**To:** design team
**Subject:** Kick-off, hand-operated cable come-along, 680 kg class

Fencing crews, farmers and recovery people need a come-along for lifting, pulling and tensioning where there is no power. Dealers stock by class, and ours is 1,500 lb (680 kg, 6.67 kN) on a single line. It is a middle-priced trade tool; we plan 5,000 a year.

**Use**
- One person works it by a hand lever, with at most 500 N at rated load, however much cable is wound in.
- A full stroke gains at least 20 mm of cable.
- Hook travel is at least 2.5 m. Wound in, the hook seats are no more than 550 mm apart.
- The lever sweeps no more than 600 mm from its pivot. Total mass is 5 kg at most.
- Both hooks take a 25 mm round bar.
- A load comes down in steps of 20 mm or less. Letting go of the lever at any moment must not drop it more than 50 mm.
- With no load, cable can be pulled out by hand.

**Strength**
- The cable breaks at no less than three times the rated load.
- The hoist takes 125% of its rating with no lasting deformation.
- If a user overpulls, something visible gives way before anything that holds the load.

**Environment and service**
- It lives in truck beds, in rain and mud, and gets rinsed and oiled but not stripped.
- A service shop must be able to renew the cable without taking the hoist apart.

**Our shop**
We make hand hoists and rigging hardware, and assemble at benches with hand presses. Our furnaces only harden steel, and we have no resistance welder, so any other heat treatment or such welding goes out. Keep that work to few pieces.

The designer's answer:

**What the load and the hand ask**

The rated pull is 6,670 N. Drum torque is greatest on the outermost rope layer, so hand force, pawls and shafts are sized there. Travel per stroke is least on the first layer and is checked there.

**1. Rope: 5.6 mm, 7x19, galvanised.** It breaks at 25 kN, 3.75 times the rating. The next size down, 4.8 mm, breaks at about 18.7 kN, only 2.8 times.

**2. A direct lever on a small drum.** Gears would allow a short handle, but add a shaft and a gear pair, and 600 mm of lever is allowed. A pulley block would halve the pull but need 5 m of rope for 2.5 m of travel.

- The barrel is 37 mm in diameter and 39.5 mm wide, with layers of seven, six and seven turns at radii of 21.3, 26.2 and 31.0 mm.
- Rope held: 2π(7 × 21.3 + 6 × 26.2 + 7 × 31.0) = 3.29 m. Two turns stay on, which leaves 3.0 m.
- With the hand 485 mm from the axis, the outer layer takes 6,670 × 31.0 / 485 = 426 N.
- A 60 mm barrel would be kinder to the rope. Two layers on it give only 2.45 m of travel; three need about 525 N even with the longest handle allowed. The price of 37 mm is a bend of only 6.6 rope diameters, and slow winding.

**3. Two pawls, no friction brake.** A screw brake lowers smoothly, but needs discs and a thread that stay clean in mud. Steps are allowed, so one pawl in the frame holds while another in the lever drives.

- Fifteen teeth give 24° each. Three per stroke wind 72°, or 27 mm on the first layer; one lowers the load 13 mm on the outer layer.
- The outer layer puts 207 N m on the drum. At 44.5 mm radius that is 4.65 kN on a tooth.
- Both pawls work in compression, and the tooth force passes their pivots on the side that draws them in.
- They are 10 mm thick and share one ratchet, cast with the drum. Contact pressure is about 100 MPa over 10 x 4.7 mm.

**4. Lowering by the same handle.** A reverse lever swings 40° and turns the drive pawl's spring round, so that it holds the pawl clear. Near the foot of the stroke a lug on the pawl meets a loop spring of 1.6 mm wire. This presses the drive pawl in and urges the holding pawl out, but load keeps the holding pawl seated until the drive pawl has taken over. Easing the handle back lets one tooth down. Two coils in the loop give way if the drive pawl lands on a tooth's tip.

**5. One cast frame, open at both sides.** Two steel plates would need a separate hook bridge, foot and rope-shield lip. The A356-T6 casting has all of them, with 7 mm cheeks and a 20 mm bridge. The open sides let mud out and let rope in.

**6. Drum shaft.** The 15 mm shaft is pinned to the drum and turns in two flanged bushes. With rope beside the far flange, the far bush takes 5.3 kN: 5,300 / (15 × 8) = 44 MPa. The yoke pivots on the shaft's ends and runs against the bush flanges.

**7. Yoke with its socket beside the frame.** The 91 mm socket overlaps the yoke's arm instead of lengthening it. The one-sided pull twists the crosspiece, so a rib 20 mm high runs between the two bosses that carry the drive pawl's shaft. The same bosses meet the frame and end the swing.

**8. The handle is the overload link.** A 25 x 1.5 mm S355 tube has a section modulus of 614 mm³. It leaves the socket 384 mm from the hand, so it yields at 355 × 614 / 384 = 570 N. A much stronger tube would outlast the rope, so we buy it at a yield strength of 355 to 400 MPa. That is a narrow band: each batch is tested, and sent back if it falls outside.

**9. Hooks.** Both are forged 42CrMo4 with 33 mm throats. The top hook's seat is deep enough to leave a latch about 40 mm to swing in below a seated 25 mm bar. The latch must be about 36 mm long, and a seat 12 mm shallower would leave it only 28 mm. The top hook swivels on a 15.85 mm journal that takes bending, above an M12 thread that takes tension: (6,670 + 426) / 84.3 = 84 MPa.

**10. Keeping rope on the drum.** A curved shield sits between the flanges. An oval link under the foot leads the rope to the middle of the barrel. The rope's swaged ball seats inside the barrel, its centre about 15 mm from the far flange so that its pocket spares the flange's root. That flange is 8.5 mm thick there, against the thrust of the wound turns.

**Making 5,000 a year**

- *Frame, yoke, drum:* gravity die castings with draft, fillets and cored hollows. T6 treatment goes out; bores are machined afterwards.
- *Hooks:* drop forged on a flat parting, then hardened and tempered. The top hook's shank is turned.
- *Pawls and reverse lever:* pressed, sintered and hardened. Each is a flat outline with raised levels and holes only along the pressing direction.
- *Shafts:* turned 42CrMo4; the pawl shafts are also hardened and ground.
- *Springs:* bent from wire, with preload wound in.
- *Rope guide:* bent from rod, butt welded outside, then hardened.
- *Shield and keeper:* laser cut; the shield is rolled.
- *Handle and grip:* sawn tube and moulded TPE.
- *Anchor pin:* cold headed, flared at assembly.
- *Bought:* rope with ball, thimble, sleeve, bushes, spring pins, split pin, clips, screws, washer, castle nut and ball plunger.

**Assembly**

1. Press the bushes into the frame. Fit top hook, washer, nut and split pin.
2. Screw on the shield.
3. Lay in the holding pawl with its loop spring; rivet the anchor pin.
4. Set in the drum; fit the holding pawl's shaft and clips.
5. Build the yoke aside: reverse lever, spring, pawl, shaft, clips and plunger.
6. Slide the yoke over the frame and push the drum shaft through. Press in the drum pin, with an anvil backing the barrel through the shield's hole.
7. Clamp the guide under the foot with its keeper.
8. Thread and wind the rope; form its eye round the thimble with the load hook on, and crimp the sleeve.
9. Pin the handle, push on the grip and proof-load.

**Check against the brief**

The changes called for below are not yet in the model: it still has open hooks without latches, the weaker neck and drum, and a foot that the rope rubs.

- *Hand force, 500 N:* met; 426 N on the outer layer, about 443 N with friction.
- *Cable per stroke, 20 mm:* met; 27 mm on the first layer. A stroke taken right to the stop gives its last tooth back, and still gains three.
- *Travel, 2.5 m:* met; 3.0 m.
- *Closed length, 550 mm:* met; 467 mm.
- *Lever sweep, 600 mm:* met; 544 mm with the grip.
- *Mass, 5 kg:* met; 4.3 kg.
- *25 mm bar:* met; 33 mm throats. But keeping hold of a slack load is missed: a slack cable can let it slip off an open hook. Before release both need a spring latch, which may take up 33 − 25 = 8 mm of the throat at most. Its pivot, its spring and its rest on the hook's nose have still to be worked out.
- *Lowering step, 20 mm:* met; 13 mm at most.
- *Letting go, 50 mm:* to be tested. At the foot of a lowering stroke the holding pawl may miss one tooth and catch the next.
- *Pulling cable out by hand:* met, with the reverse lever at "lower", the handle up and the holding pawl's trigger lifted.
- *Cable strength, three times:* met by the straight rope, 3.75. Its ends and its tight bend on the barrel are to be tested.
- *125% without lasting deformation:* missed to the letter. By estimate, the neck's inner edge reaches yield at rated load when the hoist leans, and the drum's fillets yield locally on a full lift. The expected set is under 0.01 mm; inspect both after endurance tests. Before release, neck and drum must both be made strong enough to stay below yield at 125%; 0.7 kg is in hand for them, but the drum has only 0.5 mm of play at each end, so thicker flanges need a wider frame and yoke.
- *Visible overload:* missed as drawn; to be tested once neck and drum are stronger. The handle is meant to be the first whole section to yield, but those local spots yield earlier. On the first layer it bends only at 570 × 485 / 21.3 = 13 kN, nearly twice the rating. With its whole section yielding, (25³ − 22³) / 6 = 830 mm³, it folds at 13 × 830 / 614 = 17.6 kN, and a tube at the upper limit of 400 MPa at 17.6 × 400 / 355 = 19.8 kN. One of 500 MPa would hold to 17.6 × 500 / 355 = 24.8 kN, about where the rope breaks. Before release rope, neck, drum and all else that holds the load must outlast, on every layer, the pull that folds a tube at the upper limit.
- *Rinsing and oiling:* access is met by the open frame; corrosion is to be tested.
- *Cable renewal:* met; the drum stays in, but the new eye needs a crimping tool.
- *Outside work, few pieces:* met, with four: T6 on three castings and one butt weld. The rating depends on the T6.
- *Price:* not costed.

One more weak spot: in power strokes on the inner layers the rope rubs the frame's foot until it has worn in about 1 mm and runs on the steel keeper. This stays open: before release the foot must be cut back there, or the keeper reach further out, so that the rope runs on steel from the first stroke.

design.py (build123d, millimetres) builds the pieces and their assembly, and ends with product, the parts list, where each made piece names the folder of its shop programs. Its other words: bodies: what moves as one, the first standing still; joins: how the copies of a body hold; joints: a tree, each at 0 in the pose drawn; after: joints that move first; holds_by: the pair that keeps a setting, or hand, or load; flexible: thin and springy; stops: copies that meet at the end of a range; couples: gears, screws, belts and cables; followers: pushed along until they touch; springs: their two ends; cables: drawn only; order: each copy with the way it comes from, and how far; show: about six seconds of the product at work; stands: false if it is held, hung or bolted down; mounted: what a wall, door or bench holds; set: formed after fitting; slack: loose by nature, but captive; pushed: stays until it is moved on; bends: pressed aside as the other moves; in_place: wound, tied or threaded where it sits; carries: the load of its use; yearly: how many are made in a year; spec: the ratings, loads, sizes and flows of such a product; aside: pushed off its place meanwhile. Part 1 of 2:

FILE: design.py
"""Ratchet cable hoist, 680 kg on a single line.

Flat pieces are drawn in XY as seen from the front, with +Z toward the viewer and the drum's axis at the origin.
A positive angle is anticlockwise: handle down, rope in.

Lifting: grip, tube, yoke, drive pawl, ratchet, drum, rope; the holding pawl drops in behind each tooth, three a stroke.
With the grip 485 from the axis, 6670 N takes 360 N by hand on the middle layer of rope and 426 N on the outer one.

Lowering: the reverse lever turns the drive pawl's spring round, so the pawl stands clear. At the foot of the stroke the
loop spring pushes it in and, once it has the load, pulls the holding pawl out: the drum goes back by one tooth.
A lifting stroke that is taken right down to the stop meets the same spring, and gives its last tooth back under the hand."""
import functools
import math

from build123d import *


RATED = 6670  # N
HEIGHT = 331  # of the drum's axis, with the load hook on the floor
DRAFT, CAST_FILLET = 2, 2  # gravity die castings
SLOPE = math.tan(math.radians(DRAFT))
FORGE_DRAFT = 8
PLAY = 0.04  # off a shaft that runs in a reamed hole
END_PLAY = 0.5  # to a face that is left as cast
END_CHAMFER = 0.5

# Frame; an outline is a list of corners (x, y, radius)
FRAME_HALF, CHEEK, FRAME_EDGE = 43, 7, 2.5  # depth and wall
INSIDE = FRAME_HALF - CHEEK
FRAME_TOP, FRAME_FOOT, DOME_R, FOOT_R = 94, -139, 35, 39
BRIDGE, BRIDGE_R, FOOT_WALL, CORE_REACH = 20, 20, 10, 80
FRAME_OUTLINE = [(9, 97, 0), (-16, 97, 0), (-25, 88, 13), (-25, 53, 26), (-57, 27, 38), (-57, -12, 30), (-46, -35, 40), (-45, -67, 14),
                 (-29, -90, 28), (-28, -130, 20), (-23, -143, 0), (22, -143, 0), (27, -128, 25), (31, -97, 120), (59, -8, 85),
                 (51, 28, 36), (22, 52, 26), (22, 85, 14)]
NOTCH = [(-15, -150, 0), (-14, -126, 25), (2, -101, 5), (9, -118, 25), (9, -150, 0)]
FOOT_BAR_D = 11  # ties the two straps of the foot
NECK_WALL = [(-40, 90, 0), (-40, 53, 0), (-18, 53, 3), (-18, 71, 3), (-13, 76, 0), (-13, 90, 0)]  # its inside
LIP_ANGLE, LIP_R, LIP_NEAR, LIP_FAR = 123, 67, 10, -19
LIP = [(42, -8, 0), (42, 7.5, 0), (LIP_R, 7.5, 3), (LIP_R, -12, 6), (74, -18.5, 0), (63, -17, 0)]  # along and across its screw
BUSH_OD, BUSH_L, BUSH_FLANGE, BUSH_WALL = 17, 8, 23, 1  # flanged wrapped bush ISO 3547, sold 0.05 over for an H7 bore
BOSS_D, BOSS_FACE = 28, FRAME_HALF - BUSH_L  # inside the cheeks
HOLD_PIVOT, ANCHOR = (0, -77), (-31, -70)
STUD_AT, STUD_D, STUD_END = (23.5, -80.2), 9, 22.5  # stops the holding pawl
GUIDE_LUG_X, GUIDE_LUG_L, GUIDE_LUG_W, GUIDE_PAD_HALF = 17, 15, 13.6, 15
GUIDE_Z = -6  # under the barrel

# Drum
TEETH, TIP_R, ROOT_R, TOOTH_LAND, TOOTH_LEAN = 15, 48, 41, 5, 0.8  # land and lean in degrees round the drum
BACKLASH, TOOTH_REST = 1, 0.1  # degrees that a tooth must pass a pawl for it to drop in or lift; at rest it lies against the pawl
PITCH = 360 / TEETH
RATCHET_BACK, RATCHET_FACE, TOOTH_DRAFT = 17, 30, 1  # the pawls tilt in their play to bear on the drafted flanks
ROPE_D, LAYERS, TURNS, LIFT = 5.6, 3, 7, 3000  # layers of 7, 6 and 7 turns: two turns stay on at full lift
FLANGE_R, BARREL_R, BARREL_NEAR = 48.5, 18.5, 13.5
BARREL_FAR = BARREL_NEAR - TURNS * ROPE_D - 0.3  # leaves the far flange thick enough for the thrust of the turns
FLANGE_CONE = (FLANGE_R - BARREL_R) * SLOPE
HUB_D, HUB_FACE = 30, BOSS_FACE - END_PLAY
POCKET_R, POCKET_FLOOR = 34, 21
SHAFT_D, SHAFT_HALF, SHAFT_LEAD, SHAFT_SLOT = 15, FRAME_HALF + 11.5, 1.5, 1.5
DRUM_PIN_D, DRUM_PIN_L, DRUM_PIN_Z = 5, 35, -8
ROPE_R = BARREL_R + ROPE_D / 2  # first layer
LAYER_STEP = ROPE_D * math.sin(math.radians(60))
MEAN_R, OUTER_R = ROPE_R + LAYER_STEP, ROPE_R + 2 * LAYER_STEP
SHIELD_R, SHIELD_T, SHIELD_W = 44, 1.5, 36.5  # between the flanges; keeps slack turns on the drum
SHIELD_Z, SHIELD_FROM, SHIELD_ARC, SHIELD_SCREW_L = (BARREL_NEAR + BARREL_FAR) / 2, 112, 130, 25
DRUM_POSE = PITCH  # as it is pinned: the pin's line passes below the yoke
ANVIL_HOLE, ANVIL_ANGLE = 16, 180 + DRUM_POSE  # in the shield: an anvil backs the barrel while its pin is pressed

# The rope is threaded through a chord of the barrel until its ball seats; a groove leads it out onto the first turn
ROPE_HOLE, BALL_D, BALL_POCKET, BALL_SEAT, BALL_SEAT_D = 6.2, 11, 11.6, -6.5, 10.4
LEAD_AT, LEAD_R, LEAD_W, LEAD_ARC = 7.5, 15, 6.4, 110
CHORD_OFF, CHORD_SLANT = 12, 18  # the pocket keeps off the far flange's root; the slant brings the rope out beside that flange
CHORD = Pos(0, 11.4, BARREL_FAR + CHORD_OFF) * Rot(Y=CHORD_SLANT)  # the hole lies along its X

# Yoke and handle, with the handle along -X
POSE = -6.5
SWING = (-52.3, 51.1)
YOKE_IN, YOKE_OUT, YOKE_EYE_R, YOKE_HALF = FRAME_HALF + BUSH_WALL + 0.3, FRAME_HALF + 10, 18, 19
CROSS_IN, CROSS_OUT, RIB_END, RIB_HALF = -106, -115, -92.8, 10  # rib
SOCKET_Z, SOCKET_R, SOCKET_FLAT = YOKE_OUT + 13.5, 17.5, 17
SOCKET_START, SOCKET_END, SOCKET_BORE = -10, -101, 25.2
DRIVE_PIVOT, STOP_R, STOP_TOP, STOP_TOP_R, STOP_FACE = (-80, 0), 12, 12, 6, RATCHET_FACE  # stop bosses
RIB_REACH = STOP_FACE + 4  # into both stop bosses: the rib takes the twist of the one-sided handle
TUBE_D, TUBE_L = 25, 531
TUBE_WALL, GRIP_BORE = 1.5, 23.8  # the grip is stretched on
HANDLE_PIN_D, HANDLE_PIN_L, HANDLE_PIN_X = 3, 40, 4  # set in from the socket's end to leave a wall
GRIP_L, GRIP_D, GRIP_END = 122, 30, 3
GRIP_RIB_D, GRIP_RIBS, GRIP_RIB_PITCH, GRIP_COLLAR = 32, 28, 3, 11

# Pawls and their springs
PAWL_BACK, PAWL_FACE = RATCHET_BACK + 2.5, RATCHET_FACE - 0.5  # no end play lets a pawl reach the flange
PAWL_PLAY, PAWL_HUB_R = 0.15, 10.5
HOLD_SHAFT_D, DRIVE_SHAFT_D, DRIVE_SHAFT_END = 14, 12, YOKE_IN + 2.2
HOLD_NOSE = 310.5
DRIVE_NOSE = HOLD_NOSE - 4 * PITCH - POSE
HOLD_LIFT, DRIVE_LIFT = -11, -10
HOLD_HUB_R, HOLD_BOSS_R, HOLD_HUB_FACE = 11.5, 9.5, INSIDE - END_PLAY
HOLD_OUTLINE = [(19.5, -46, 4), (2, -64, 10), (-9, -79, 2), (-44, -83.5, 10), (-52, -101, 4), (-42.5, -104.5, 4), (-38, -93, 3), (7, -87, 10), (33.5, -58, 14)]
DRIVE_OUTLINE = [(-53, -15, 20), (-73, 7, 0), (-90.5, 0, 0), (-90.5, -13.25, 2), (-100, -13.25, 2.5), (-100, -19, 2.5), (-80, -19, 6), (-58, -42, 15)]
PAD_OUTLINE, PAD_H = [(-59, -26, 2), (-46, -35, 0.8), (-56.5, -36, 2.5)], 0.5  # raised on the drive pawl's face
TRIP_AT, TRIP_D, TRIP_FACE = (-41.5, -29.5), 7, INSIDE - 1.2
LOOP_D, COIL_D, WIRE_PLAY, WIRE_R, WIRE_LEG = 1.6, 1.6, 0.3, 3.6, 4.5
LOOP_EYE_R, LOOP_EYE_PITCH, LOOP_PRELOAD = 4.4, 2, 17  # the holding pawl's spring seats it with 90 N mm
LOOP_Z = INSIDE - 0.2 - LOOP_D / 2 - LOOP_EYE_PITCH
LOOP_LEG, LOOP_LEG_L, LOOP_HEEL, LOOP_HEEL_R, LOOP_RAMP_L = 33, 19, 32, 14, 10  # the trip lug climbs the ramp behind the heel
LOOP_COIL_R, LOOP_CROWN_R, LOOP_PITCH = 9, 7.5, 1.8  # two coils, which give way when the drive pawl lands on a tooth's tip
LOOP_RISE, LOOP_CROWN, LOOP_SIDE, LOOP_TURN, LOOP_TURN_R, LOOP_BACK = 20, 360 + 47, 26, 140, 10, 18.5
COIL_R, COIL_TURNS, COIL_PITCH, COIL_ARM, COIL_PRELOAD = 9.9, 4, 2.2, 5.5, 15
COIL_START, COIL_Z = -66, PAWL_BACK - 2.8  # where the coil leaves the pawl's leg
ANCHOR_D, ANCHOR_BORE, ANCHOR_BORE_L, ANCHOR_FLARE = 5, 3.5, 5, 1  # a shoulder rivet, flared in the near cheek
ANCHOR_NECK_D, ANCHOR_NECK_L, ANCHOR_HEAD_D, ANCHOR_HEAD_T = 6.8, 4.2, 10, 1  # the spring's eye turns between head and cheek
CLIPS = {HOLD_SHAFT_D: (12, 23, 1.3), DRIVE_SHAFT_D: (9, 18.5, 1.1)}  # DIN 6799: groove, outside, thickness

# Reverse lever and its detent
LEVER_R, LEVER_BACK, LEVER_FACE, LEVER_SLEEVE_D, LEVER_THROW = 9.8, -2, 6, 16.8, -40
LEVER_Z = (LEVER_BACK + LEVER_FACE) / 2
THUMB_L, THUMB_W, THUMB_ANGLE = 32, 7, -65  # stands 13 to 15 below the yoke at both settings
POINT_R, POINT_ANGLE = 12.5, 180 - LEVER_THROW / 2  # a square point: the ball throws the lever to one stop or the other
HORN_R, HORN_W = 13.5, 4  # the stops, which meet the rib's end
HORN_ANGLE = math.degrees(math.acos((DRIVE_PIVOT[0] - RIB_END - HORN_W / 2) / HORN_R)) - DRAFT - LEVER_THROW / 2  # to each side of the point
PLUNGER_D, PLUNGER_L, PLUNGER_BALL, PLUNGER_STROKE = 12, 22, 8, 2.5
BALL_OUT = POINT_R + PLUNGER_BALL / 2 - (POINT_R / math.sqrt(2) + PLUNGER_BALL / 2) / math.cos(math.radians(45 + LEVER_THROW / 2))  # on the point's flank
HOLD_CLIPS, DRIVE_CLIPS = (-INSIDE + END_PLAY, PAWL_BACK - 1.5), (-STOP_FACE + END_PLAY, LEVER_BACK - 1.3)  # grooves in the pawl shafts

# Hooks; a row is a section: inner x, y, outer x, y, thickness
TOP_HOOK = [(-7.5, 1, 7.5, 1, 14), (-6, 10.5, 7.5, 6.5, 14), (-0.5, 19, 12.5, 12, 14.5), (6.5, 25.5, 22, 16.5, 15.5), (13, 32.5, 31, 24, 16.5), (15.5, 42, 35.5, 36.5, 17), (16, 52.5, 37, 50, 17.5),
            (14.5, 61, 34, 69, 18), (9, 68.5, 20.5, 84, 18), (0, 72.5, 1, 90.5, 17.5), (-9, 71.5, -17, 88.5, 16), (-16, 67, -28.5, 79.5, 14),
            (-22, 59, -34.5, 67, 12), (-24.5, 48.5, -36, 55, 10.5), (-27, 38.5, -36, 43.5, 9.5), (-31.5, 33.5, -38.5, 38, 7.5), (-36, 30.5, -41, 35, 5.5), (-38.5, 30.5, -41, 32.5, 2.5)]
COLLAR_D, COLLAR_H = 19, 4.5
SHANK_HOLE, SWIVEL_PLAY, SHANK_D, SHANK_L, SHANK_THREAD = 16, 1, 12, 44, 20  # M12 below a journal that takes the bending
JOURNAL_D, JOURNAL_L = SHANK_HOLE - 0.15, BRIDGE + SWIVEL_PLAY
WASHER_D, WASHER_T, NUT_AF, NUT_H, NUT_BODY, NUT_CROWN, NUT_SLOT = 30, 6, 18, 15, 10, 16, 3.5
NUT_PIN_D, NUT_PIN_L, NUT_PIN_SHANK, NUT_PIN_EYE, NUT_PIN_EYE_H = 3.2, 22, 2.8, 5.6, 6.4  # split pin ISO 1234
LOAD_HOOK = [(12.5, -9.5, -9.5, -11, 4), (8.5, -18.5, -14, -17.5, 10.5), (0.5, -27, -21, -22, 13.5), (-7.5, -34.5, -30, -26, 15), (-17, -43, -40.5, -34, 16.5), (-22, -51.5, -48.5, -47, 18),
             (-23.5, -61, -50, -64.5, 19), (-20.5, -70.5, -43, -85.5, 19), (-12.5, -77, -24.5, -99.5, 19), (-0.5, -79, 1.5, -103.5, 18.5), (9.5, -75, 21, -95.5, 17),
             (15.5, -68, 30.5, -81.5, 14.5), (19.5, -58.5, 32.5, -66.5, 12), (24.5, -49.5, 34.5, -57, 9.5), (29.5, -44.5, 38, -51, 7), (33.5, -44, 37.5, -47.5, 2.5)]
EYE_D, EYE_BAR = 18, 9.5
HOOK_LEAN = -8

# Rope guide and rope eye
GUIDE_D, GUIDE_R, GUIDE_X, GUIDE_L = 8, 11, 11, 43
GUIDE_Y = FRAME_FOOT - GUIDE_D / 2
GUIDE_LUG_END = FRAME_FOOT - GUIDE_D + 0.5  # short, so that the keeper squeezes the guide
KEEPER_T, KEEPER_W, KEEPER_FROM, KEEPER_TO, KEEPER_EDGE = 6, 28, 0, 25.5, 2
KEEPER_HOLE, KEEPER_SINK = 5.5, 11.2  # for ISO 10642 M5
LINE_X, SLEEVE_TOP = 33, -155
SLEEVE_L, SLEEVE_WALL, CRIMPS, CRIMP_DEPTH = 26, 2.8, 3, 0.5
THIMBLE_R, THIMBLE_T, THIMBLE_FLANK, THIMBLE_DROP, EYE_TURN, ROPE_LAY = 8.5, 1.2, 22, 57, -38, 40
LEG = ROPE_D / 2 + 0.1  # from the sleeve's middle to each leg
BEND_R = THIMBLE_R + THIMBLE_T + ROPE_D / 2
EYE_KNEE = THIMBLE_DROP - SLEEVE_L - 3  # where the legs part, above the thimble's centre
EYE_DROP = THIMBLE_DROP + 16.4  # the hook hangs in the thimble

BOTTOM = (Align.CENTER, Align.CENTER, Align.MIN)


def polar(r, angle, about=(0, 0)):
    return about[0] + r * math.cos(math.radians(angle)), about[1] + r * math.sin(math.radians(angle))


def rounded(corners):
    """A face with a radius at each corner."""
    clockwise = sum(a[0] * b[1] - a[1] * b[0] for a, b in zip(corners, corners[1:] + corners[:1])) < 0
    with BuildSketch() as outline:
        Polygon(*[c[:2] for c in corners[::-1 if clockwise else 1]], align=None)
        for x, y, r in corners:
            if r:
                fillet(outline.vertices().sort_by_distance((x, y, 0))[0], r)
    return outline.face()


def drafted(face, plane, amount, angle=DRAFT):
    """The face laid on a plane and raised from it with draft."""
    return Solid.extrude_taper(face, (0, 0, amount), angle).moved(plane.location)


def wire_path(start, heading, toward, moves):
    """Centre line of bent wire. Moves: ("FEED", length), ("TURN", angle), ("BEND", angle, radius[, pitch])."""
    at, heading, toward, edges = Vector(start), Vector(heading), Vector(toward), []
    for kind, size, *bend in moves:
        if kind == "TURN":
            toward = toward.rotate(Axis((0, 0, 0), heading), size)
            continue
        if kind == "FEED":
            edges.append(Edge.make_line(at, at + heading * size))
        else:
            plane = Plane(at + toward * bend[0], -toward, heading.cross(toward))
            if len(bend) == 1:
                edges.append(Edge.make_circle(bend[0], plane, 0, size))
            else:  # coils, eighth by eighth; they run out level at both ends
                steps = math.ceil(size / 45)
                turns = [size * k / steps for k in range(steps + 1)]
                points = [plane.from_local_coords((*polar(bend[0], a), bend[1] * a / 360)) for a in turns]
                ways = [heading.rotate(Axis((0, 0, 0), plane.z_dir), a) + plane.z_dir * (0 < a < size) * bend[1] / (2 * math.pi * bend[0]) for a in turns]
                edges += [Edge.make_spline(points[k:k + 2], ways[k:k + 2], parameters=[0, bend[0] * math.radians(size / steps)], scale=False) for k in range(steps)]
            heading, toward = (v.rotate(Axis((0, 0, 0), plane.z_dir), size) for v in (heading, toward))
        at = edges[-1] @ 1
    return edges


def bent(d, start, heading, toward, moves):
    with BuildPart() as rod:
        with BuildSketch(Plane(start, z_dir=heading)):
            Circle(d / 2)
        sweep(path=Wire(wire_path(start, heading, toward, moves)))
    return rod.part


# ---- Frame

def end_view(half, top, foot, dome_r, foot_r):
    """The frame's ring as seen from the side, drawn out along X."""
    with BuildPart() as ring:
        with BuildSketch(Plane.ZY):
            add(rounded([(half, top, dome_r), (-half, top, dome_r), (-half, foot, foot_r), (half, foot, foot_r)]))
        extrude(amount=CORE_REACH, both=True)
    return ring.part


@functools.cache
def frame_outside():
    with BuildPart() as half:
        add(drafted(rounded(FRAME_OUTLINE), Plane.XY, FRAME_HALF + 1))
        add(end_view(FRAME_HALF, FRAME_TOP, FRAME_FOOT, DOME_R, FOOT_R), mode=Mode.INTERSECT)
        sides = half.faces().filter_by(lambda f: abs(f.normal_at().X) > 0.01).edges()
        rim = half.faces().filter_by(lambda f: abs(f.normal_at().X) < 0.01).edges().filter_by(lambda e: e in sides and e.center().Z > 0.1)
        fillet(rim, FRAME_EDGE)
    with BuildPart() as body:
        add(half.part)
        mirror(about=Plane.XY)
    return body.part


@functools.cache
def frame_room():
    with BuildPart() as room:
        add(end_view(INSIDE, FRAME_TOP - BRIDGE, FRAME_FOOT + FOOT_WALL, BRIDGE_R, FOOT_R - CHEEK))
        extrude(rounded(NECK_WALL), INSIDE, both=True, mode=Mode.SUBTRACT)
        fillet(room.edges().filter_by(GeomType.CIRCLE).filter_by(lambda e: abs(e.center().X - NECK_WALL[2][0]) < 0.01), CAST_FILLET)
        for side in (1, -1):
            with Locations(Plane(origin=(0, 0, side * BOSS_FACE), z_dir=(0, 0, side))):
                Cone(BOSS_D / 2, BOSS_D / 2 + INSIDE - BOSS_FACE, INSIDE - BOSS_FACE, align=BOTTOM, mode=Mode.SUBTRACT)
        with Locations((*STUD_AT, STUD_END)):
            Cone(STUD_D / 2, STUD_D / 2 + 0.5, INSIDE - STUD_END, align=BOTTOM, mode=Mode.SUBTRACT)
        fillet(room.edges(Select.LAST).sort_by(Axis.Z)[-1], CAST_FILLET)
    return room.part


@functools.cache
def frame_lugs():
    """The shield's lip, the bar in the foot, and the pad and lug of the rope guide."""
    lip = Rot(Z=LIP_ANGLE) * rounded(LIP)
    seat = FRAME_FOOT - (GUIDE_R - GUIDE_Z) * SLOPE
    level = math.degrees(math.atan((FRAME_FOOT - seat) / (GUIDE_R + GUIDE_Z)))  # the draft that seats both legs of the guide level
    a, b = GUIDE_LUG_X - GUIDE_LUG_L / 2, GUIDE_LUG_X + GUIDE_LUG_L / 2
    pad = rounded([(a - 1, seat, 2), (b + 1, seat, 2), (b + 1, seat + 8, 0), (a - 1, seat + 8, 0)])
    lug = rounded([(a, GUIDE_LUG_END, 2), (b, GUIDE_LUG_END, 2), (b, seat + 2, 0), (a, seat + 2, 0)])
    with BuildPart() as lugs:
        for face, near, far, draft in ((lip, LIP_NEAR, -LIP_FAR, DRAFT), (pad, GUIDE_PAD_HALF + GUIDE_Z, GUIDE_PAD_HALF - GUIDE_Z, level),
                                       (lug, GUIDE_LUG_W / 2 + GUIDE_Z, GUIDE_LUG_W / 2 - GUIDE_Z, DRAFT)):
            add(drafted(face, Plane.XY, near, draft))
            add(drafted(face, Plane.XY, far).mirror(Plane.XY))
        with Locations((-3, FRAME_FOOT + FOOT_BAR_D / 2 + 0.2)):
            Cylinder(FOOT_BAR_D / 2, 32, rotation=(0, 90, 0))
        Cylinder(SHIELD_R + SHIELD_T, 2 * INSIDE, mode=Mode.SUBTRACT)  # the shield's seat
    return lugs.part


@functools.cache
def frame_notch():
    near = drafted(rounded(NOTCH), Plane.XY, FRAME_HALF + 1, -DRAFT)
    return near + near.mirror(Plane.XY)


def make_frame():
    with BuildPart() as frame:
        add(frame_outside())
        add(frame_room(), mode=Mode.SUBTRACT)
        add(frame_notch(), mode=Mode.SUBTRACT)
        add(frame_lugs())
        with Locations(Plane.XY.offset(FRAME_HALF), Plane.YX.offset(FRAME_HALF)):
            CounterSinkHole(BUSH_OD / 2, BUSH_OD / 2 + BUSH_WALL, FRAME_HALF, 90)
        with Locations(HOLD_PIVOT):
            Hole(HOLD_SHAFT_D / 2)
        with Locations((*ANCHOR, FRAME_HALF)):
            CounterSinkHole(ANCHOR_D / 2, ANCHOR_D / 2 + ANCHOR_FLARE, CHEEK + 1, 90)
        with Locations(Plane.ZX.offset(FRAME_TOP)):
            Cylinder(SHANK_HOLE / 2, 2 * BRIDGE + 2, mode=Mode.SUBTRACT)
        with Locations(Plane((GUIDE_LUG_X, FRAME_FOOT, GUIDE_Z), z_dir=(0, 1, 0))):
            Cylinder(2.5, 2 * FOOT_WALL + 4, mode=Mode.SUBTRACT)  # M5
        with Locations(LIP_SCREW):
            Cylinder(2.5, 2 * (LIP_R - SHIELD_R) + 2, mode=Mode.SUBTRACT)  # M5
    return frame.part

LIP_SCREW = Location(Plane((*polar(math.sqrt(SHIELD_R**2 - 4.75**2), LIP_ANGLE), SHIELD_Z), z_dir=(*polar(-1, LIP_ANGLE), 0)))


def make_anchor_pin():
    """From the cheek's inside at z = 0."""
    r, bore, neck, head = ANCHOR_D / 2, ANCHOR_BORE / 2, ANCHOR_NECK_D / 2, ANCHOR_HEAD_D / 2
    floor, back = CHEEK - ANCHOR_BORE_L, -ANCHOR_NECK_L - ANCHOR_HEAD_T
    with BuildPart() as rivet:
        with BuildSketch(Plane.XZ):
            Polygon((0, back), (head, back), (head, -ANCHOR_NECK_L), (neck, -ANCHOR_NECK_L), (neck, 0), (r, 0), (r, CHEEK - ANCHOR_FLARE), (r + ANCHOR_FLARE, CHEEK),
                    (bore + ANCHOR_FLARE, CHEEK), (bore, CHEEK - ANCHOR_FLARE), (bore, floor), (0, floor - 0.6 * bore), align=None)
        revolve(axis=Axis.Z)
    return rivet.part

def make_shield():
    with BuildPart() as shield:
        with BuildSketch(Plane.XZ):
            with Locations((SHIELD_R + SHIELD_T / 2, SHIELD_Z)):
                Rectangle(SHIELD_T, SHIELD_W)
        revolve(axis=Axis.Z, revolution_arc=SHIELD_ARC)
        with Locations(Rot(Z=-SHIELD_FROM) * LIP_SCREW):
            Cylinder(2.75, 4 * SHIELD_T, mode=Mode.SUBTRACT)
        with Locations(Rot(Z=ANVIL_ANGLE - SHIELD_FROM) * Pos(SHIELD_R, 0, DRUM_PIN_Z) * Rot(Y=90)):
            Cylinder(ANVIL_HOLE / 2, 4 * SHIELD_T, mode=Mode.SUBTRACT)
    return shield.part


# ---- Drum

@functools.cache
def drum_casting(stock=0):
    """With stock on the two faces that are turned."""
    teeth = [(*polar(r, HOLD_NOSE + TOOTH_REST + k * PITCH + a), f) for k in range(TEETH) for r, a, f in ((ROOT_R, 0, 0.8), (TIP_R, TOOTH_LEAN, 1), (TIP_R, TOOTH_LAND, 2))]
    with BuildPart() as drum:
        with BuildSketch(Plane.XZ):
            add(rounded([(0, -HUB_FACE - stock, 0), (FLANGE_R - 0.3, -HUB_FACE - stock, 0), (FLANGE_R, BARREL_FAR - FLANGE_CONE, 1), (BARREL_R, BARREL_FAR, 2), (BARREL_R, BARREL_NEAR, 2),
                         (FLANGE_R, BARREL_NEAR + FLANGE_CONE, 1), (FLANGE_R, RATCHET_BACK, 0), (0, RATCHET_BACK, 0)]))
        revolve(axis=Axis.Z)
        add(drafted(rounded(teeth), Plane.XY.offset(RATCHET_BACK), RATCHET_FACE - RATCHET_BACK, TOOTH_DRAFT))
        with Locations((0, 0, RATCHET_BACK)):
            Cylinder(HUB_D / 2 + 2, HUB_FACE + stock - RATCHET_BACK, align=BOTTOM)
        with BuildSketch(Plane.XZ):
            add(rounded([(HUB_D / 2, HUB_FACE + 2, 0), (HUB_D / 2 + 1, POCKET_FLOOR, 3), (POCKET_R, POCKET_FLOOR, 3), (POCKET_R + 1, HUB_FACE + 2, 0)]))
        revolve(axis=Axis.Z, mode=Mode.SUBTRACT)
        with BuildSketch(CHORD * Plane.YZ.offset(LEAD_AT).location):
            with Locations((LEAD_W - ROPE_D / 2, 0)):
                SlotCenterToCenter(LEAD_W, LEAD_W)
        revolve(axis=Axis((LEAD_AT, -LEAD_R, 0), (0, 0, -1)).located(CHORD), revolution_arc=LEAD_ARC, mode=Mode.SUBTRACT)
        with BuildSketch(CHORD * Plane.YZ.offset(BALL_SEAT).location):
            SlotCenterPoint((ROPE_D, 0), (0, 0), BALL_POCKET)
        extrude(amount=-BARREL_R, mode=Mode.SUBTRACT)
    return drum.part


SEAT = CHORD * Pos(BALL_SEAT, 0, 0) * Rot(Y=-90)


def make_drum():
    with BuildPart() as drum:
        add(drum_casting())
        Hole(SHAFT_D / 2)
        with Locations(Plane.YZ.shift_origin((0, 0, DRUM_PIN_Z))):
            Cylinder(DRUM_PIN_D / 2, 2 * BARREL_R + 2, mode=Mode.SUBTRACT)
        with Locations(SEAT):
            CounterSinkHole(ROPE_HOLE / 2, BALL_SEAT_D / 2, BARREL_R, 90)
    return drum.part


def shaft(d, start, end, grooves=(), lead=END_CHAMFER):
    """A turned shaft with chamfered ends, and grooves for DIN 6799 clips."""
    with BuildPart() as pin:
        with Locations((0, 0, start)):
            Cylinder((d - PLAY) / 2, end - start, align=BOTTOM)
        chamfer(pin.edges().sort_by(Axis.Z)[0], lead)
        chamfer(pin.edges().sort_by(Axis.Z)[-1], END_CHAMFER)
        for z in grooves:
            with BuildSketch(Plane.XY.offset(z - 0.025)):
                Circle(d)
                Circle(CLIPS[d][0] / 2, mode=Mode.SUBTRACT)
            extrude(amount=CLIPS[d][2] + 0.05, mode=Mode.SUBTRACT)
    return pin.part


def make_drum_shaft():
    with BuildPart() as pin:
        add(shaft(SHAFT_D, -SHAFT_HALF, SHAFT_HALF, lead=SHAFT_LEAD))
        with Locations((0, 0, -SHAFT_HALF)):
            Box(SHAFT_SLOT, SHAFT_D, 2 * SHAFT_SLOT, mode=Mode.SUBTRACT)  # square to the cross hole, to line it up by
        with Locations(Plane.YZ.shift_origin((0, 0, DRUM_PIN_Z))):
            Hole(DRUM_PIN_D / 2)
        with Locations((0, 0, SHAFT_HALF - 1.5)):
            Cone(0, 1.5, 1.5, align=BOTTOM, mode=Mode.SUBTRACT)  # centre hole
    return pin.part


def make_holding_shaft():
    return shaft(HOLD_SHAFT_D, -FRAME_HALF, FRAME_HALF, HOLD_CLIPS)


def make_drive_shaft():
    return shaft(DRIVE_SHAFT_D, -YOKE_OUT, DRIVE_SHAFT_END - 0.4, DRIVE_CLIPS)


# ---- Yoke and handle

@functools.cache
def yoke_casting():
    """Parted at Y = 0. The flat along the socket is where the flash is ground off."""
    plan = [(25, YOKE_OUT, 0), (CROSS_OUT, YOKE_OUT, 9), (CROSS_OUT, -YOKE_OUT, 9), (25, -YOKE_OUT, 0), (25, -YOKE_IN, 0), (CROSS_IN, -YOKE_IN, 4), (CROSS_IN, YOKE_IN, 4), (25, YOKE_IN, 0)]
    with BuildPart() as half:
        add(drafted(rounded(plan), Plane.XZ, YOKE_HALF + 1))
        with BuildSketch():
            Circle(YOKE_EYE_R)
            add(rounded([(0, YOKE_EYE_R, 0), (CROSS_OUT - 0.2, YOKE_HALF, 5), (CROSS_OUT - 0.2, -YOKE_HALF, 5), (0, -YOKE_EYE_R, 0)]))
        extrude(amount=YOKE_OUT + 1, both=True, mode=Mode.INTERSECT)
        add(drafted(rounded([(CROSS_IN - 2, -RIB_REACH - 1, 0), (RIB_END, -RIB_REACH, 2), (RIB_END, RIB_REACH, 2), (CROSS_IN - 2, RIB_REACH + 1, 0)]), Plane.XZ, RIB_HALF))
        fillet(half.edges().filter_by(lambda e: abs(e.center().X - CROSS_IN) < 0.5 and 0 > e.center().Y >= -RIB_HALF - 0.01 and abs(e.center().Z) < YOKE_IN - 5), CAST_FILLET)
    with BuildPart() as socket:
        with BuildSketch(Plane.YZ) as barrel:
            with Locations((0, SOCKET_Z)):
                Circle(SOCKET_R)
            with Locations((0, YOKE_OUT - 3)):
                Rectangle(2 * SOCKET_R - 1, 4.5)
            fillet(barrel.vertices().filter_by(lambda v: abs(v.X) < SOCKET_R - 1 and v.Y < SOCKET_Z), 1.5)
            Polygon((0, SOCKET_Z + SOCKET_FLAT), (-SOCKET_R, SOCKET_Z + SOCKET_FLAT - SOCKET_R * SLOPE), (-SOCKET_R, 0), (0, 0), align=None, mode=Mode.INTERSECT)
        extrude(amount=CROSS_OUT)
        add(drafted(rounded([(SOCKET_START, 0, 0), (SOCKET_START, 100, 0), (SOCKET_END, 100, 0), (SOCKET_END, 0, 0)]), Plane.XZ, SOCKET_R + 1), mode=Mode.INTERSECT)
    with BuildSketch() as egg:
        with Locations(DRIVE_PIVOT):
            Circle(STOP_R)
            with Locations((0, STOP_TOP)):
                Circle(STOP_TOP_R)
        lean = math.degrees(math.asin((STOP_R - STOP_TOP_R) / STOP_TOP))
        top = (DRIVE_PIVOT[0], STOP_TOP)
        Polygon(polar(STOP_R, lean, DRIVE_PIVOT), polar(STOP_TOP_R, lean, top), polar(STOP_TOP_R, 180 - lean, top), polar(STOP_R, 180 - lean, DRIVE_PIVOT), align=None)
        with Locations(DRIVE_PIVOT):
            Rectangle(DRIVE_PIVOT[0] - CROSS_IN + 3, 2 * STOP_R, align=(Align.MAX, Align.CENTER))  # web to the crosspiece
    with BuildPart() as stop:
        extrude(Plane.XY.offset(STOP_FACE - 1) * egg.sketch, YOKE_IN + 3 - STOP_FACE)
        with BuildSketch(Plane.YZ):
            Polygon((0, STOP_FACE), (20, STOP_FACE + 20 * SLOPE), (0, 0), (-20, STOP_FACE + 20 * SLOPE), align=None)
        extrude(amount=CROSS_OUT, mode=Mode.SUBTRACT)
    with BuildPart() as yoke:
        add(half.part)
        add(socket.part)
        mirror(about=Plane.XZ)
        add([stop.part, stop.part.mirror(Plane.XY)])
    return yoke.part


def make_yoke():
    with BuildPart() as yoke:
        add(yoke_casting())
        Cylinder(SHAFT_D / 2, 2 * YOKE_OUT + 2, mode=Mode.SUBTRACT)
        with Locations(Plane((*DRIVE_PIVOT, DRIVE_SHAFT_END), z_dir=(0, 0, -1))):
            Cylinder(DRIVE_SHAFT_D / 2, 2 * YOKE_OUT, align=BOTTOM, mode=Mode.SUBTRACT)
        with Locations(Plane((CROSS_OUT, 0, SOCKET_Z), z_dir=(1, 0, 0))):
            Cylinder(SOCKET_BORE / 2, -CROSS_OUT, align=BOTTOM, mode=Mode.SUBTRACT)
        with Locations(Plane((CROSS_OUT - 1, 0, LEVER_Z), z_dir=(1, 0, 0))):
            Cylinder(PLUNGER_D / 2, RIB_END - CROSS_OUT + 2, align=BOTTOM, mode=Mode.SUBTRACT)  # M12
        with Locations(Plane((SOCKET_START - HANDLE_PIN_X, 0, SOCKET_Z), z_dir=(0, 1, 0))):
            Hole(HANDLE_PIN_D / 2)
    return yoke.part


def make_handle():
    with BuildPart() as tube:
        with BuildSketch():
            Circle(TUBE_D / 2)
            Circle(TUBE_D / 2 - TUBE_WALL, mode=Mode.SUBTRACT)
        extrude(amount=TUBE_L)
        chamfer(tube.faces().sort_by(Axis.Z)[0].inner_wires().edges(), END_CHAMFER)
        with Locations(Plane((0, 0, HANDLE_PIN_X), z_dir=(0, 1, 0))):
            Hole(HANDLE_PIN_D / 2)
    return tube.part


def grip_outside():
    r, crest = GRIP_D / 2, GRIP_RIB_D / 2
    ribs = [(x, GRIP_COLLAR + k * GRIP_RIB_PITCH + z, 0) for k in range(GRIP_RIBS) for x, z in ((crest - 0.8, 0.5), (crest - 0.8, 1.1), (crest, 1.6), (crest, GRIP_RIB_PITCH))]
    ribs_end = GRIP_COLLAR + GRIP_RIBS * GRIP_RIB_PITCH
    with BuildPart() as grip:
        with BuildSketch(Plane.XZ):
            add(rounded([(0, 0, 0), (crest - 0.3, 0, 1), (crest - 0.3, GRIP_COLLAR, 0), *ribs, (r + 0.2, ribs_end + 1, 0), (r + 0.2, GRIP_L, 5), (0, GRIP_L, 0)]))
        revolve(axis=Axis.Z)
        with Locations((crest - 1, 0, (GRIP_COLLAR + ribs_end) / 2)):
            Box(1.8, 4, 14 * GRIP_RIB_PITCH + 1)  # plain strip across the ribs
    return grip.part


def make_grip():
    with BuildPart() as grip:
        add(grip_outside())
        Cylinder(GRIP_BORE / 2, GRIP_L - GRIP_END, align=BOTTOM, mode=Mode.SUBTRACT)
    return grip.part


# ---- Pawls, springs and reverse lever

LOOP = ((*polar(LOOP_EYE_R, LOOP_LEG + 90, ANCHOR), LOOP_Z + LOOP_EYE_PITCH), (*polar(1, LOOP_LEG), 0), (*polar(1, LOOP_LEG - 90), 0),
        [("BEND", 360, LOOP_EYE_R, LOOP_EYE_PITCH), ("FEED", LOOP_LEG_L), ("TURN", 180), ("BEND", LOOP_HEEL, LOOP_HEEL_R), ("FEED", LOOP_RAMP_L), ("TURN", 180),
         ("BEND", 360, LOOP_COIL_R, -LOOP_PITCH), ("FEED", LOOP_RISE), ("BEND", LOOP_CROWN, LOOP_CROWN_R, LOOP_PITCH), ("FEED", LOOP_SIDE),
         ("BEND", LOOP_TURN, LOOP_TURN_R), ("FEED", LOOP_BACK), ("TURN", 90), ("BEND", 90, WIRE_R), ("FEED", 2 * WIRE_LEG)])
LOOP_END = wire_path(*LOOP)[-1] @ 1
COIL_WRAP = round(360 * COIL_TURNS + COIL_START - THUMB_ANGLE - math.degrees(math.atan2(COIL_ARM + WIRE_R, COIL_R)))  # its last leg stands in the thumb
COIL = ((*polar(COIL_ARM + WIRE_R, COIL_START + 90, polar(COIL_R, COIL_START)), COIL_Z + WIRE_R + WIRE_LEG), (0, 0, -1), (*polar(1, COIL_START - 90), 0),
        [("FEED", WIRE_LEG), ("BEND", 90, WIRE_R), ("FEED", COIL_ARM), ("TURN", 90), ("BEND", COIL_WRAP, COIL_R, COIL_PITCH),
         ("FEED", COIL_ARM), ("TURN", 90), ("BEND", 90, WIRE_R), ("FEED", WIRE_LEG)])
COIL_END = wire_path(*COIL)[-1] @ 1


def make_loop_spring():
    return bent(LOOP_D, *LOOP)


def make_drive_spring():
    return bent(COIL_D, *COIL)


def nose(angle):
    return [(*polar(TIP_R + 3, angle + 1.35 * TOOTH_LEAN), 2), (*polar(ROOT_R + 0.35, angle + 0.05), 1)]


def holding_pawl_outline():
    with BuildSketch() as outline:
        add(rounded(nose(HOLD_NOSE) + HOLD_OUTLINE))
        with Locations(HOLD_PIVOT):
            Circle(HOLD_HUB_R)
    return outline.sketch


def make_holding_pawl():
    with BuildPart() as pawl:
        extrude(Plane.XY.offset(PAWL_BACK) * holding_pawl_outline(), PAWL_FACE - PAWL_BACK)
        with Locations((*HOLD_PIVOT, PAWL_FACE)):
            Cylinder(HOLD_BOSS_R, HOLD_HUB_FACE - PAWL_FACE, align=BOTTOM)
            Hole((HOLD_SHAFT_D + PAWL_PLAY) / 2)
        with Locations((LOOP_END.X, LOOP_END.Y)):
            Hole((LOOP_D + WIRE_PLAY) / 2)
    return pawl.part


def drive_pawl_outline():
    with BuildSketch() as outline:
        add(rounded(nose(DRIVE_NOSE) + DRIVE_OUTLINE))
        with Locations(DRIVE_PIVOT):
            Circle(PAWL_HUB_R)
    return outline.sketch


def drive_pawl_pad():
    return drafted(rounded(PAD_OUTLINE), Plane.XY.offset(PAWL_FACE), PAD_H, 12)


def make_drive_pawl():
    with BuildPart() as pawl:
        extrude(Plane.XY.offset(PAWL_BACK) * drive_pawl_outline(), PAWL_FACE - PAWL_BACK)
        with Locations((*TRIP_AT, PAWL_FACE)):
            Cylinder(TRIP_D / 2, TRIP_FACE - PAWL_FACE, align=BOTTOM)  # trips the loop spring
        add(drive_pawl_pad())
        with Locations(DRIVE_PIVOT):
            Hole((DRIVE_SHAFT_D + PAWL_PLAY) / 2)
            with Locations(COIL[0][:2]):
                Hole((COIL_D + WIRE_PLAY) / 2)
    return pawl.part


def lever_outline():
    with BuildSketch() as outline:
        Circle(LEVER_R)
        SlotCenterPoint(polar(THUMB_L / 2, THUMB_ANGLE), polar(THUMB_L, THUMB_ANGLE), THUMB_W)
        for angle in (POINT_ANGLE - HORN_ANGLE, POINT_ANGLE + HORN_ANGLE):
            SlotCenterPoint(polar(HORN_R / 2, angle), polar(HORN_R, angle), HORN_W)
        flanks = [(*polar(POINT_R / math.sqrt(2), POINT_ANGLE + side), 0) for side in (-45, 45)]
        add(rounded([(0, 0, 0), flanks[0], (*polar(POINT_R, POINT_ANGLE), 0.5), flanks[1]]))
        fillet(outline.vertices().filter_by(lambda v: v.X < LEVER_R - 1 and abs(math.hypot(v.X, v.Y) - LEVER_R) < 0.01), 0.8)
    return outline.sketch


def make_reverse_lever():
    with BuildPart() as lever:
        extrude(Plane.XY.offset(LEVER_BACK) * lever_outline(), LEVER_FACE - LEVER_BACK)
        with Locations((0, 0, LEVER_FACE)):
            Cylinder(LEVER_SLEEVE_D / 2, PAWL_BACK - 0.2 - LEVER_FACE, align=BOTTOM)  # carries the spring
        Hole((DRIVE_SHAFT_D + PAWL_PLAY) / 2)
        with Locations((COIL_END.X, COIL_END.Y)):
            Hole((COIL_D + WIRE_PLAY) / 2)
    return lever.part


# ---- Hooks

def hook_half(rows):
    """The half above the parting: egg-shaped sections, thickest near the inside of the bend."""
    lean, sections = math.tan(math.radians(FORGE_DRAFT)), []
    for xi, yi, xo, yo, thick in rows:
        inner, across, up = Vector(xi, yi), Vector(xo - xi, yo - yi), Vector(0, 0, thick / 2)
        turns = [math.radians(30 * k) for k in range(7)]
        points = [inner + across * (1 - math.cos(t)) / 2 + up * math.sin(t) * (0.97 + 0.25 * math.cos(t)) for t in turns]
        way = across.normalized() * lean
        crown = Edge.make_spline(points, [(way + (0, 0, 1)) * 0.33 * thick, (way - (0, 0, 1)) * 0.2 * thick], parameters=list(range(7)), scale=False)
        sections.append(Wire([crown, Edge.make_line(points[-1], inner)]))
    return Solid.make_loft(sections)


def collar():
    """Collar and shank of the top hook, along -Y."""
    with BuildPart() as stem:
        with BuildSketch():
            add(rounded([(0, COLLAR_H + 2, 0), (COLLAR_D / 2 - 0.5, COLLAR_H - 1, 2), (COLLAR_D / 2, 0, 0), (JOURNAL_D / 2, 0, 0),
                         (JOURNAL_D / 2, -JOURNAL_L, 0), (SHANK_D / 2, -JOURNAL_L, 0), (SHANK_D / 2, 1 - SHANK_L, 0), (SHANK_D / 2 - 1, -SHANK_L, 0), (0, -SHANK_L, 0)]))
        revolve(axis=Axis.Y)
    return stem.part


NUT_TOP = -JOURNAL_L - WASHER_T  # below the collar
NUT_PIN_Y = NUT_TOP - (NUT_BODY + NUT_H) / 2  # half way up the slots


def make_top_hook():
    with BuildPart() as hook:
        add(hook_half(TOP_HOOK))
        mirror(about=Plane.XY)
        add(collar())
        with Locations(Plane((0, NUT_PIN_Y, 0), z_dir=(1, 0, 0))):
            Hole(NUT_PIN_D / 2)
    return hook.part

def load_hook_half():
    with BuildPart() as half:
        with BuildSketch(Plane.XZ):
            with BuildLine():
                r = (EYE_D + EYE_BAR) / 2
                ThreePointArc((r - EYE_BAR / 2, 0), (r, EYE_BAR / 2 * math.tan(math.radians(45 - FORGE_DRAFT / 2))), (r + EYE_BAR / 2, 0))
                Line((r - EYE_BAR / 2, 0), (r + EYE_BAR / 2, 0))
            make_face()
        revolve(axis=Axis.Z)
        add(hook_half(LOAD_HOOK))
    return half.part


def make_load_hook():
    with BuildPart() as hook:
        add(load_hook_half())
        mirror(about=Plane.XY)
    return hook.part

# ---- Rope guide

GUIDE_JOINT = GUIDE_LUG_X - GUIDE_X  # butt welded and trimmed like a chain link, under the keeper and away from the rope
GUIDE = ((GUIDE_JOINT, GUIDE_R, 0), (1, 0, 0), (0, -1, 0),
         [("FEED", GUIDE_L - GUIDE_JOINT), ("BEND", 180, GUIDE_R), ("FEED", GUIDE_L), ("BEND", 180, GUIDE_R), ("FEED", GUIDE_JOINT)])


def make_rope_guide():
    return bent(GUIDE_D, *GUIDE)


KEEPER_OUTLINE = [(KEEPER_FROM, KEEPER_W / 2, 13), (KEEPER_FROM, -KEEPER_W / 2, 13), (KEEPER_TO, -KEEPER_W / 2, 3), (KEEPER_TO, KEEPER_W / 2, 3)]


def make_keeper():
    with BuildPart() as keeper:
        extrude(rounded(KEEPER_OUTLINE), KEEPER_T)
        fillet(keeper.edges().group_by(Axis.Z)[-1], KEEPER_EDGE)
        with Locations((GUIDE_LUG_X, 0, KEEPER_T)):
            CounterSinkHole(KEEPER_HOLE / 2, KEEPER_SINK / 2, counter_sink_angle=90)
    return keeper.part


# ---- Bought parts

def make_rope():
    """The turns on the drum, and the end that passes through the barrel to its swaged ball."""
    ball_x = BALL_SEAT + BALL_SEAT_D / 2 - BALL_D / math.sqrt(2)
    with BuildPart() as rope:
        with BuildSketch(Plane.XZ):
            for layer in range(LAYERS):
                with Locations((ROPE_R + layer * LAYER_STEP, SHIELD_Z)), GridLocations(0, ROPE_D, 1, TURNS - layer % 2):
                    Circle(ROPE_D / 2)
            with Locations((MEAN_R, SHIELD_Z)):
                Rectangle(2 * LAYER_STEP + 1, (TURNS - 1) * ROPE_D - 1)
        revolve(axis=Axis.Z)
        add(CHORD * bent(ROPE_D - 0.2, (ball_x, 0, 0), (1, 0, 0), (0, -1, 0), [("FEED", LEAD_AT - ball_x), ("BEND", LEAD_ARC, LEAD_R)]))
        with Locations(CHORD * Pos(ball_x, 0, 0)):
            Sphere(BALL_D / 2)
    return rope.part


EYE_LEAN = math.degrees(math.asin(BEND_R / math.hypot(LEG, EYE_KNEE)) - math.atan2(LEG, EYE_KNEE))  # of the legs
EYE_BEND = polar(BEND_R, 180 - EYE_LEAN), (0, -BEND_R), polar(BEND_R, EYE_LEAN)


def make_rope_eye():
    """Six strands laid round the thimble, both legs in the sleeve."""
    with BuildLine() as line:
        bottom = ThreePointArc(*EYE_BEND)
        FilletPolyline((-LEG, THIMBLE_DROP), (-LEG, EYE_KNEE), bottom @ 0, radius=12)
        FilletPolyline(bottom @ 1, (LEG, EYE_KNEE), (LEG, THIMBLE_DROP), radius=12)
    path = line.wire()
    strands = Wire([Edge.make_three_point_arc(polar(0.76 * ROPE_D / 2, a - 30), polar(ROPE_D / 2, a), polar(0.76 * ROPE_D / 2, a + 30)) for a in range(0, 360, 60)])
    count = round(path.length / 2)
    places = [Plane(path @ (k / count), (0, 0, 1), path % (k / count)) for k in range(count + 1)]
    return Solid.make_loft([Location(p) * Rot(Z=360 * path.length * k / count / ROPE_LAY) * strands for k, p in enumerate(places)])


def make_thimble():
    with BuildPart() as thimble:
        with BuildLine() as line:
            bottom = ThreePointArc(*EYE_BEND)
            PolarLine(bottom @ 0, THIMBLE_FLANK, 90 - EYE_LEAN)
            PolarLine(bottom @ 1, THIMBLE_FLANK, 90 + EYE_LEAN)
        with BuildSketch(Plane((0, -BEND_R, 0), (0, 1, 0), (1, 0, 0))):
            Circle(ROPE_D / 2 + THIMBLE_T)
            Circle(ROPE_D / 2 + 0.03, mode=Mode.SUBTRACT)
            Rectangle(ROPE_D, 2 * ROPE_D, align=(Align.MIN, Align.CENTER), mode=Mode.INTERSECT)
        sweep(path=line.wire())
    return thimble.part


def make_sleeve():
    band = SLEEVE_L / (2 * CRIMPS + 1)
    with BuildPart() as sleeve:
        for k in range(2 * CRIMPS + 1):
            with BuildSketch(Plane.XY.offset(k * band)):
                SlotCenterToCenter(2 * LEG, ROPE_D + 2 * (SLEEVE_WALL - k % 2 * CRIMP_DEPTH))
            extrude(amount=band)
        with Locations((LEG, 0), (-LEG, 0)):
            Hole(ROPE_D / 2)
    return sleeve.part


def spring_pin(d, length):
    """ISO 8752, as fitted, from z = 0 upward."""
    with BuildPart() as pin:
        Cylinder(d / 2, length, align=BOTTOM)
        chamfer(pin.edges().filter_by(GeomType.CIRCLE), d / 5, d / 10)
        Hole(0.3 * d)
        with Locations((0, -d / 2)):
            Box(0.12 * d, d, length, align=BOTTOM, mode=Mode.SUBTRACT)
    return pin.part


def clip(groove, outside, thick):
    with BuildPart() as ring:
        with BuildSketch():
            Circle(outside / 2)
            Circle(groove / 2, mode=Mode.SUBTRACT)
            with Locations((outside / 2, 0)):
                Rectangle(outside, 0.85 * groove, mode=Mode.SUBTRACT)
        extrude(amount=thick)
    return ring.part


def washer(bore, outside, thick):
    with BuildPart() as ring:
        Cylinder(outside / 2, thick, align=BOTTOM)
        Hole(bore / 2)
    return ring.part


def make_bush():
    """The flange's underside at z = 0."""
    with BuildPart() as bush:
        add(washer(SHAFT_D, BUSH_FLANGE, BUSH_WALL))
        add(Pos(0, 0, -BUSH_L) * washer(SHAFT_D, BUSH_OD, BUSH_L))
    return bush.part


def make_nut():
    with BuildPart() as nut:
        with BuildSketch():
            RegularPolygon(NUT_AF / 2, 6, major_radius=False, rotation=30)
        extrude(amount=NUT_BODY)
        Cylinder(NUT_CROWN / 2, NUT_H, align=BOTTOM)
        Hole(SHANK_D / 2)
        with Locations((0, 0, NUT_BODY)), PolarLocations(0, 3, angular_range=180):
            Box(NUT_AF, NUT_SLOT, NUT_H, align=BOTTOM, mode=Mode.SUBTRACT)
    return nut.part


def make_nut_pin():
    """Half-round wire, as fitted: the eye's foot at z = 0, the legs bent apart behind the nut's crown."""
    gap, bend = 0.03, NUT_PIN_SHANK
    neck = polar((NUT_PIN_EYE - NUT_PIN_SHANK) / 2, -45, (0, NUT_PIN_EYE_H - NUT_PIN_EYE / 2))
    with BuildPart() as pin:
        with BuildLine(Plane.XZ) as line:
            FilletPolyline((NUT_PIN_L - NUT_CROWN, -NUT_CROWN - bend), (gap, -NUT_CROWN - bend), (gap, 0), radius=bend)
            foot = TangentArc((gap, 0), neck, tangent=(0, 1))
            mirror(about=Plane.YZ)
            TangentArc(neck, (-neck[0], neck[1]), tangent=foot % 1)
        with BuildSketch():
            with Locations((gap, 0)):
                Circle(NUT_PIN_SHANK / 2)
                Rectangle(NUT_PIN_SHANK, NUT_PIN_SHANK, align=(Align.MAX, Align.CENTER), mode=Mode.SUBTRACT)
        sweep(path=line.wire())
    return pin.part


def screw(profile, key, top):
    with BuildPart() as part:
        with BuildSketch(Plane.XZ):
            add(rounded(profile))
        revolve(axis=Axis.Z)
        with BuildSketch(Plane.XY.offset(top)):
            RegularPolygon(key / 2, 6, major_radius=False)
        extrude(amount=-2, mode=Mode.SUBTRACT)
    return part.part


def make_shield_screw():
    return screw([(0, -SHIELD_SCREW_L, 0), (2.5, -SHIELD_SCREW_L, 0), (2.5, 0, 0), (4.75, 0, 0), (4.75, 1.2, 1), (2, 2.75, 0), (0, 2.75, 0)], 3, 2.75)


def make_keeper_screw():
    return screw([(0, -20, 0), (2.5, -20, 0), (2.5, -3.1, 0), (5.6, 0, 0), (0, 0, 0)], 3, 0)


def make_plunger_body():
    with BuildPart() as body:
        with Locations((0, 0, -PLUNGER_L / 2)):
            Cylinder(PLUNGER_D / 2, PLUNGER_L)
        chamfer(body.edges().filter_by(GeomType.CIRCLE), 0.6)
        Cylinder(PLUNGER_BALL / 2 + 0.02, PLUNGER_L, mode=Mode.SUBTRACT)
        with Locations((0, 0, -PLUNGER_L)):
            Box(PLUNGER_D, 2, 5, mode=Mode.SUBTRACT)
    return body.part


def make_plunger_ball():
    with BuildPart() as ball:
        with Locations((0, 0, BALL_OUT - PLUNGER_BALL / 2)):
            Sphere(PLUNGER_BALL / 2)
    return ball.part


# ---- Assembly

FRONT = Pos(0, 0, HEIGHT) * Location(Plane.XZ)
DRUM = FRONT * Rot(Z=DRUM_POSE)
YOKE = FRONT * Rot(Z=POSE)
HANDLE = YOKE * Pos(SOCKET_START, 0, SOCKET_Z) * Rot(Y=-90)
PIVOT = YOKE * Pos(*DRIVE_PIVOT)
PLUNGER = PIVOT * Pos(-POINT_R, 0, LEVER_Z) * Rot(Y=90)
TOP = FRONT * Pos(0, FRAME_TOP + SWIVEL_PLAY)  # the frame hangs on the washer
FOOT = Pos(0, -GUIDE_Z, HEIGHT + FRAME_FOOT)
SLEEVE = Pos(LINE_X, -GUIDE_Z, HEIGHT + SLEEVE_TOP) * Rot(Z=90 + EYE_TURN)
THIMBLE = SLEEVE * Pos(0, 0, -THIMBLE_DROP) * Location(Plane.XZ)
LOAD = FRONT * Pos(LINE_X, SLEEVE_TOP - EYE_DROP, GUIDE_Z) * Rot(Z=HOOK_LEAN)
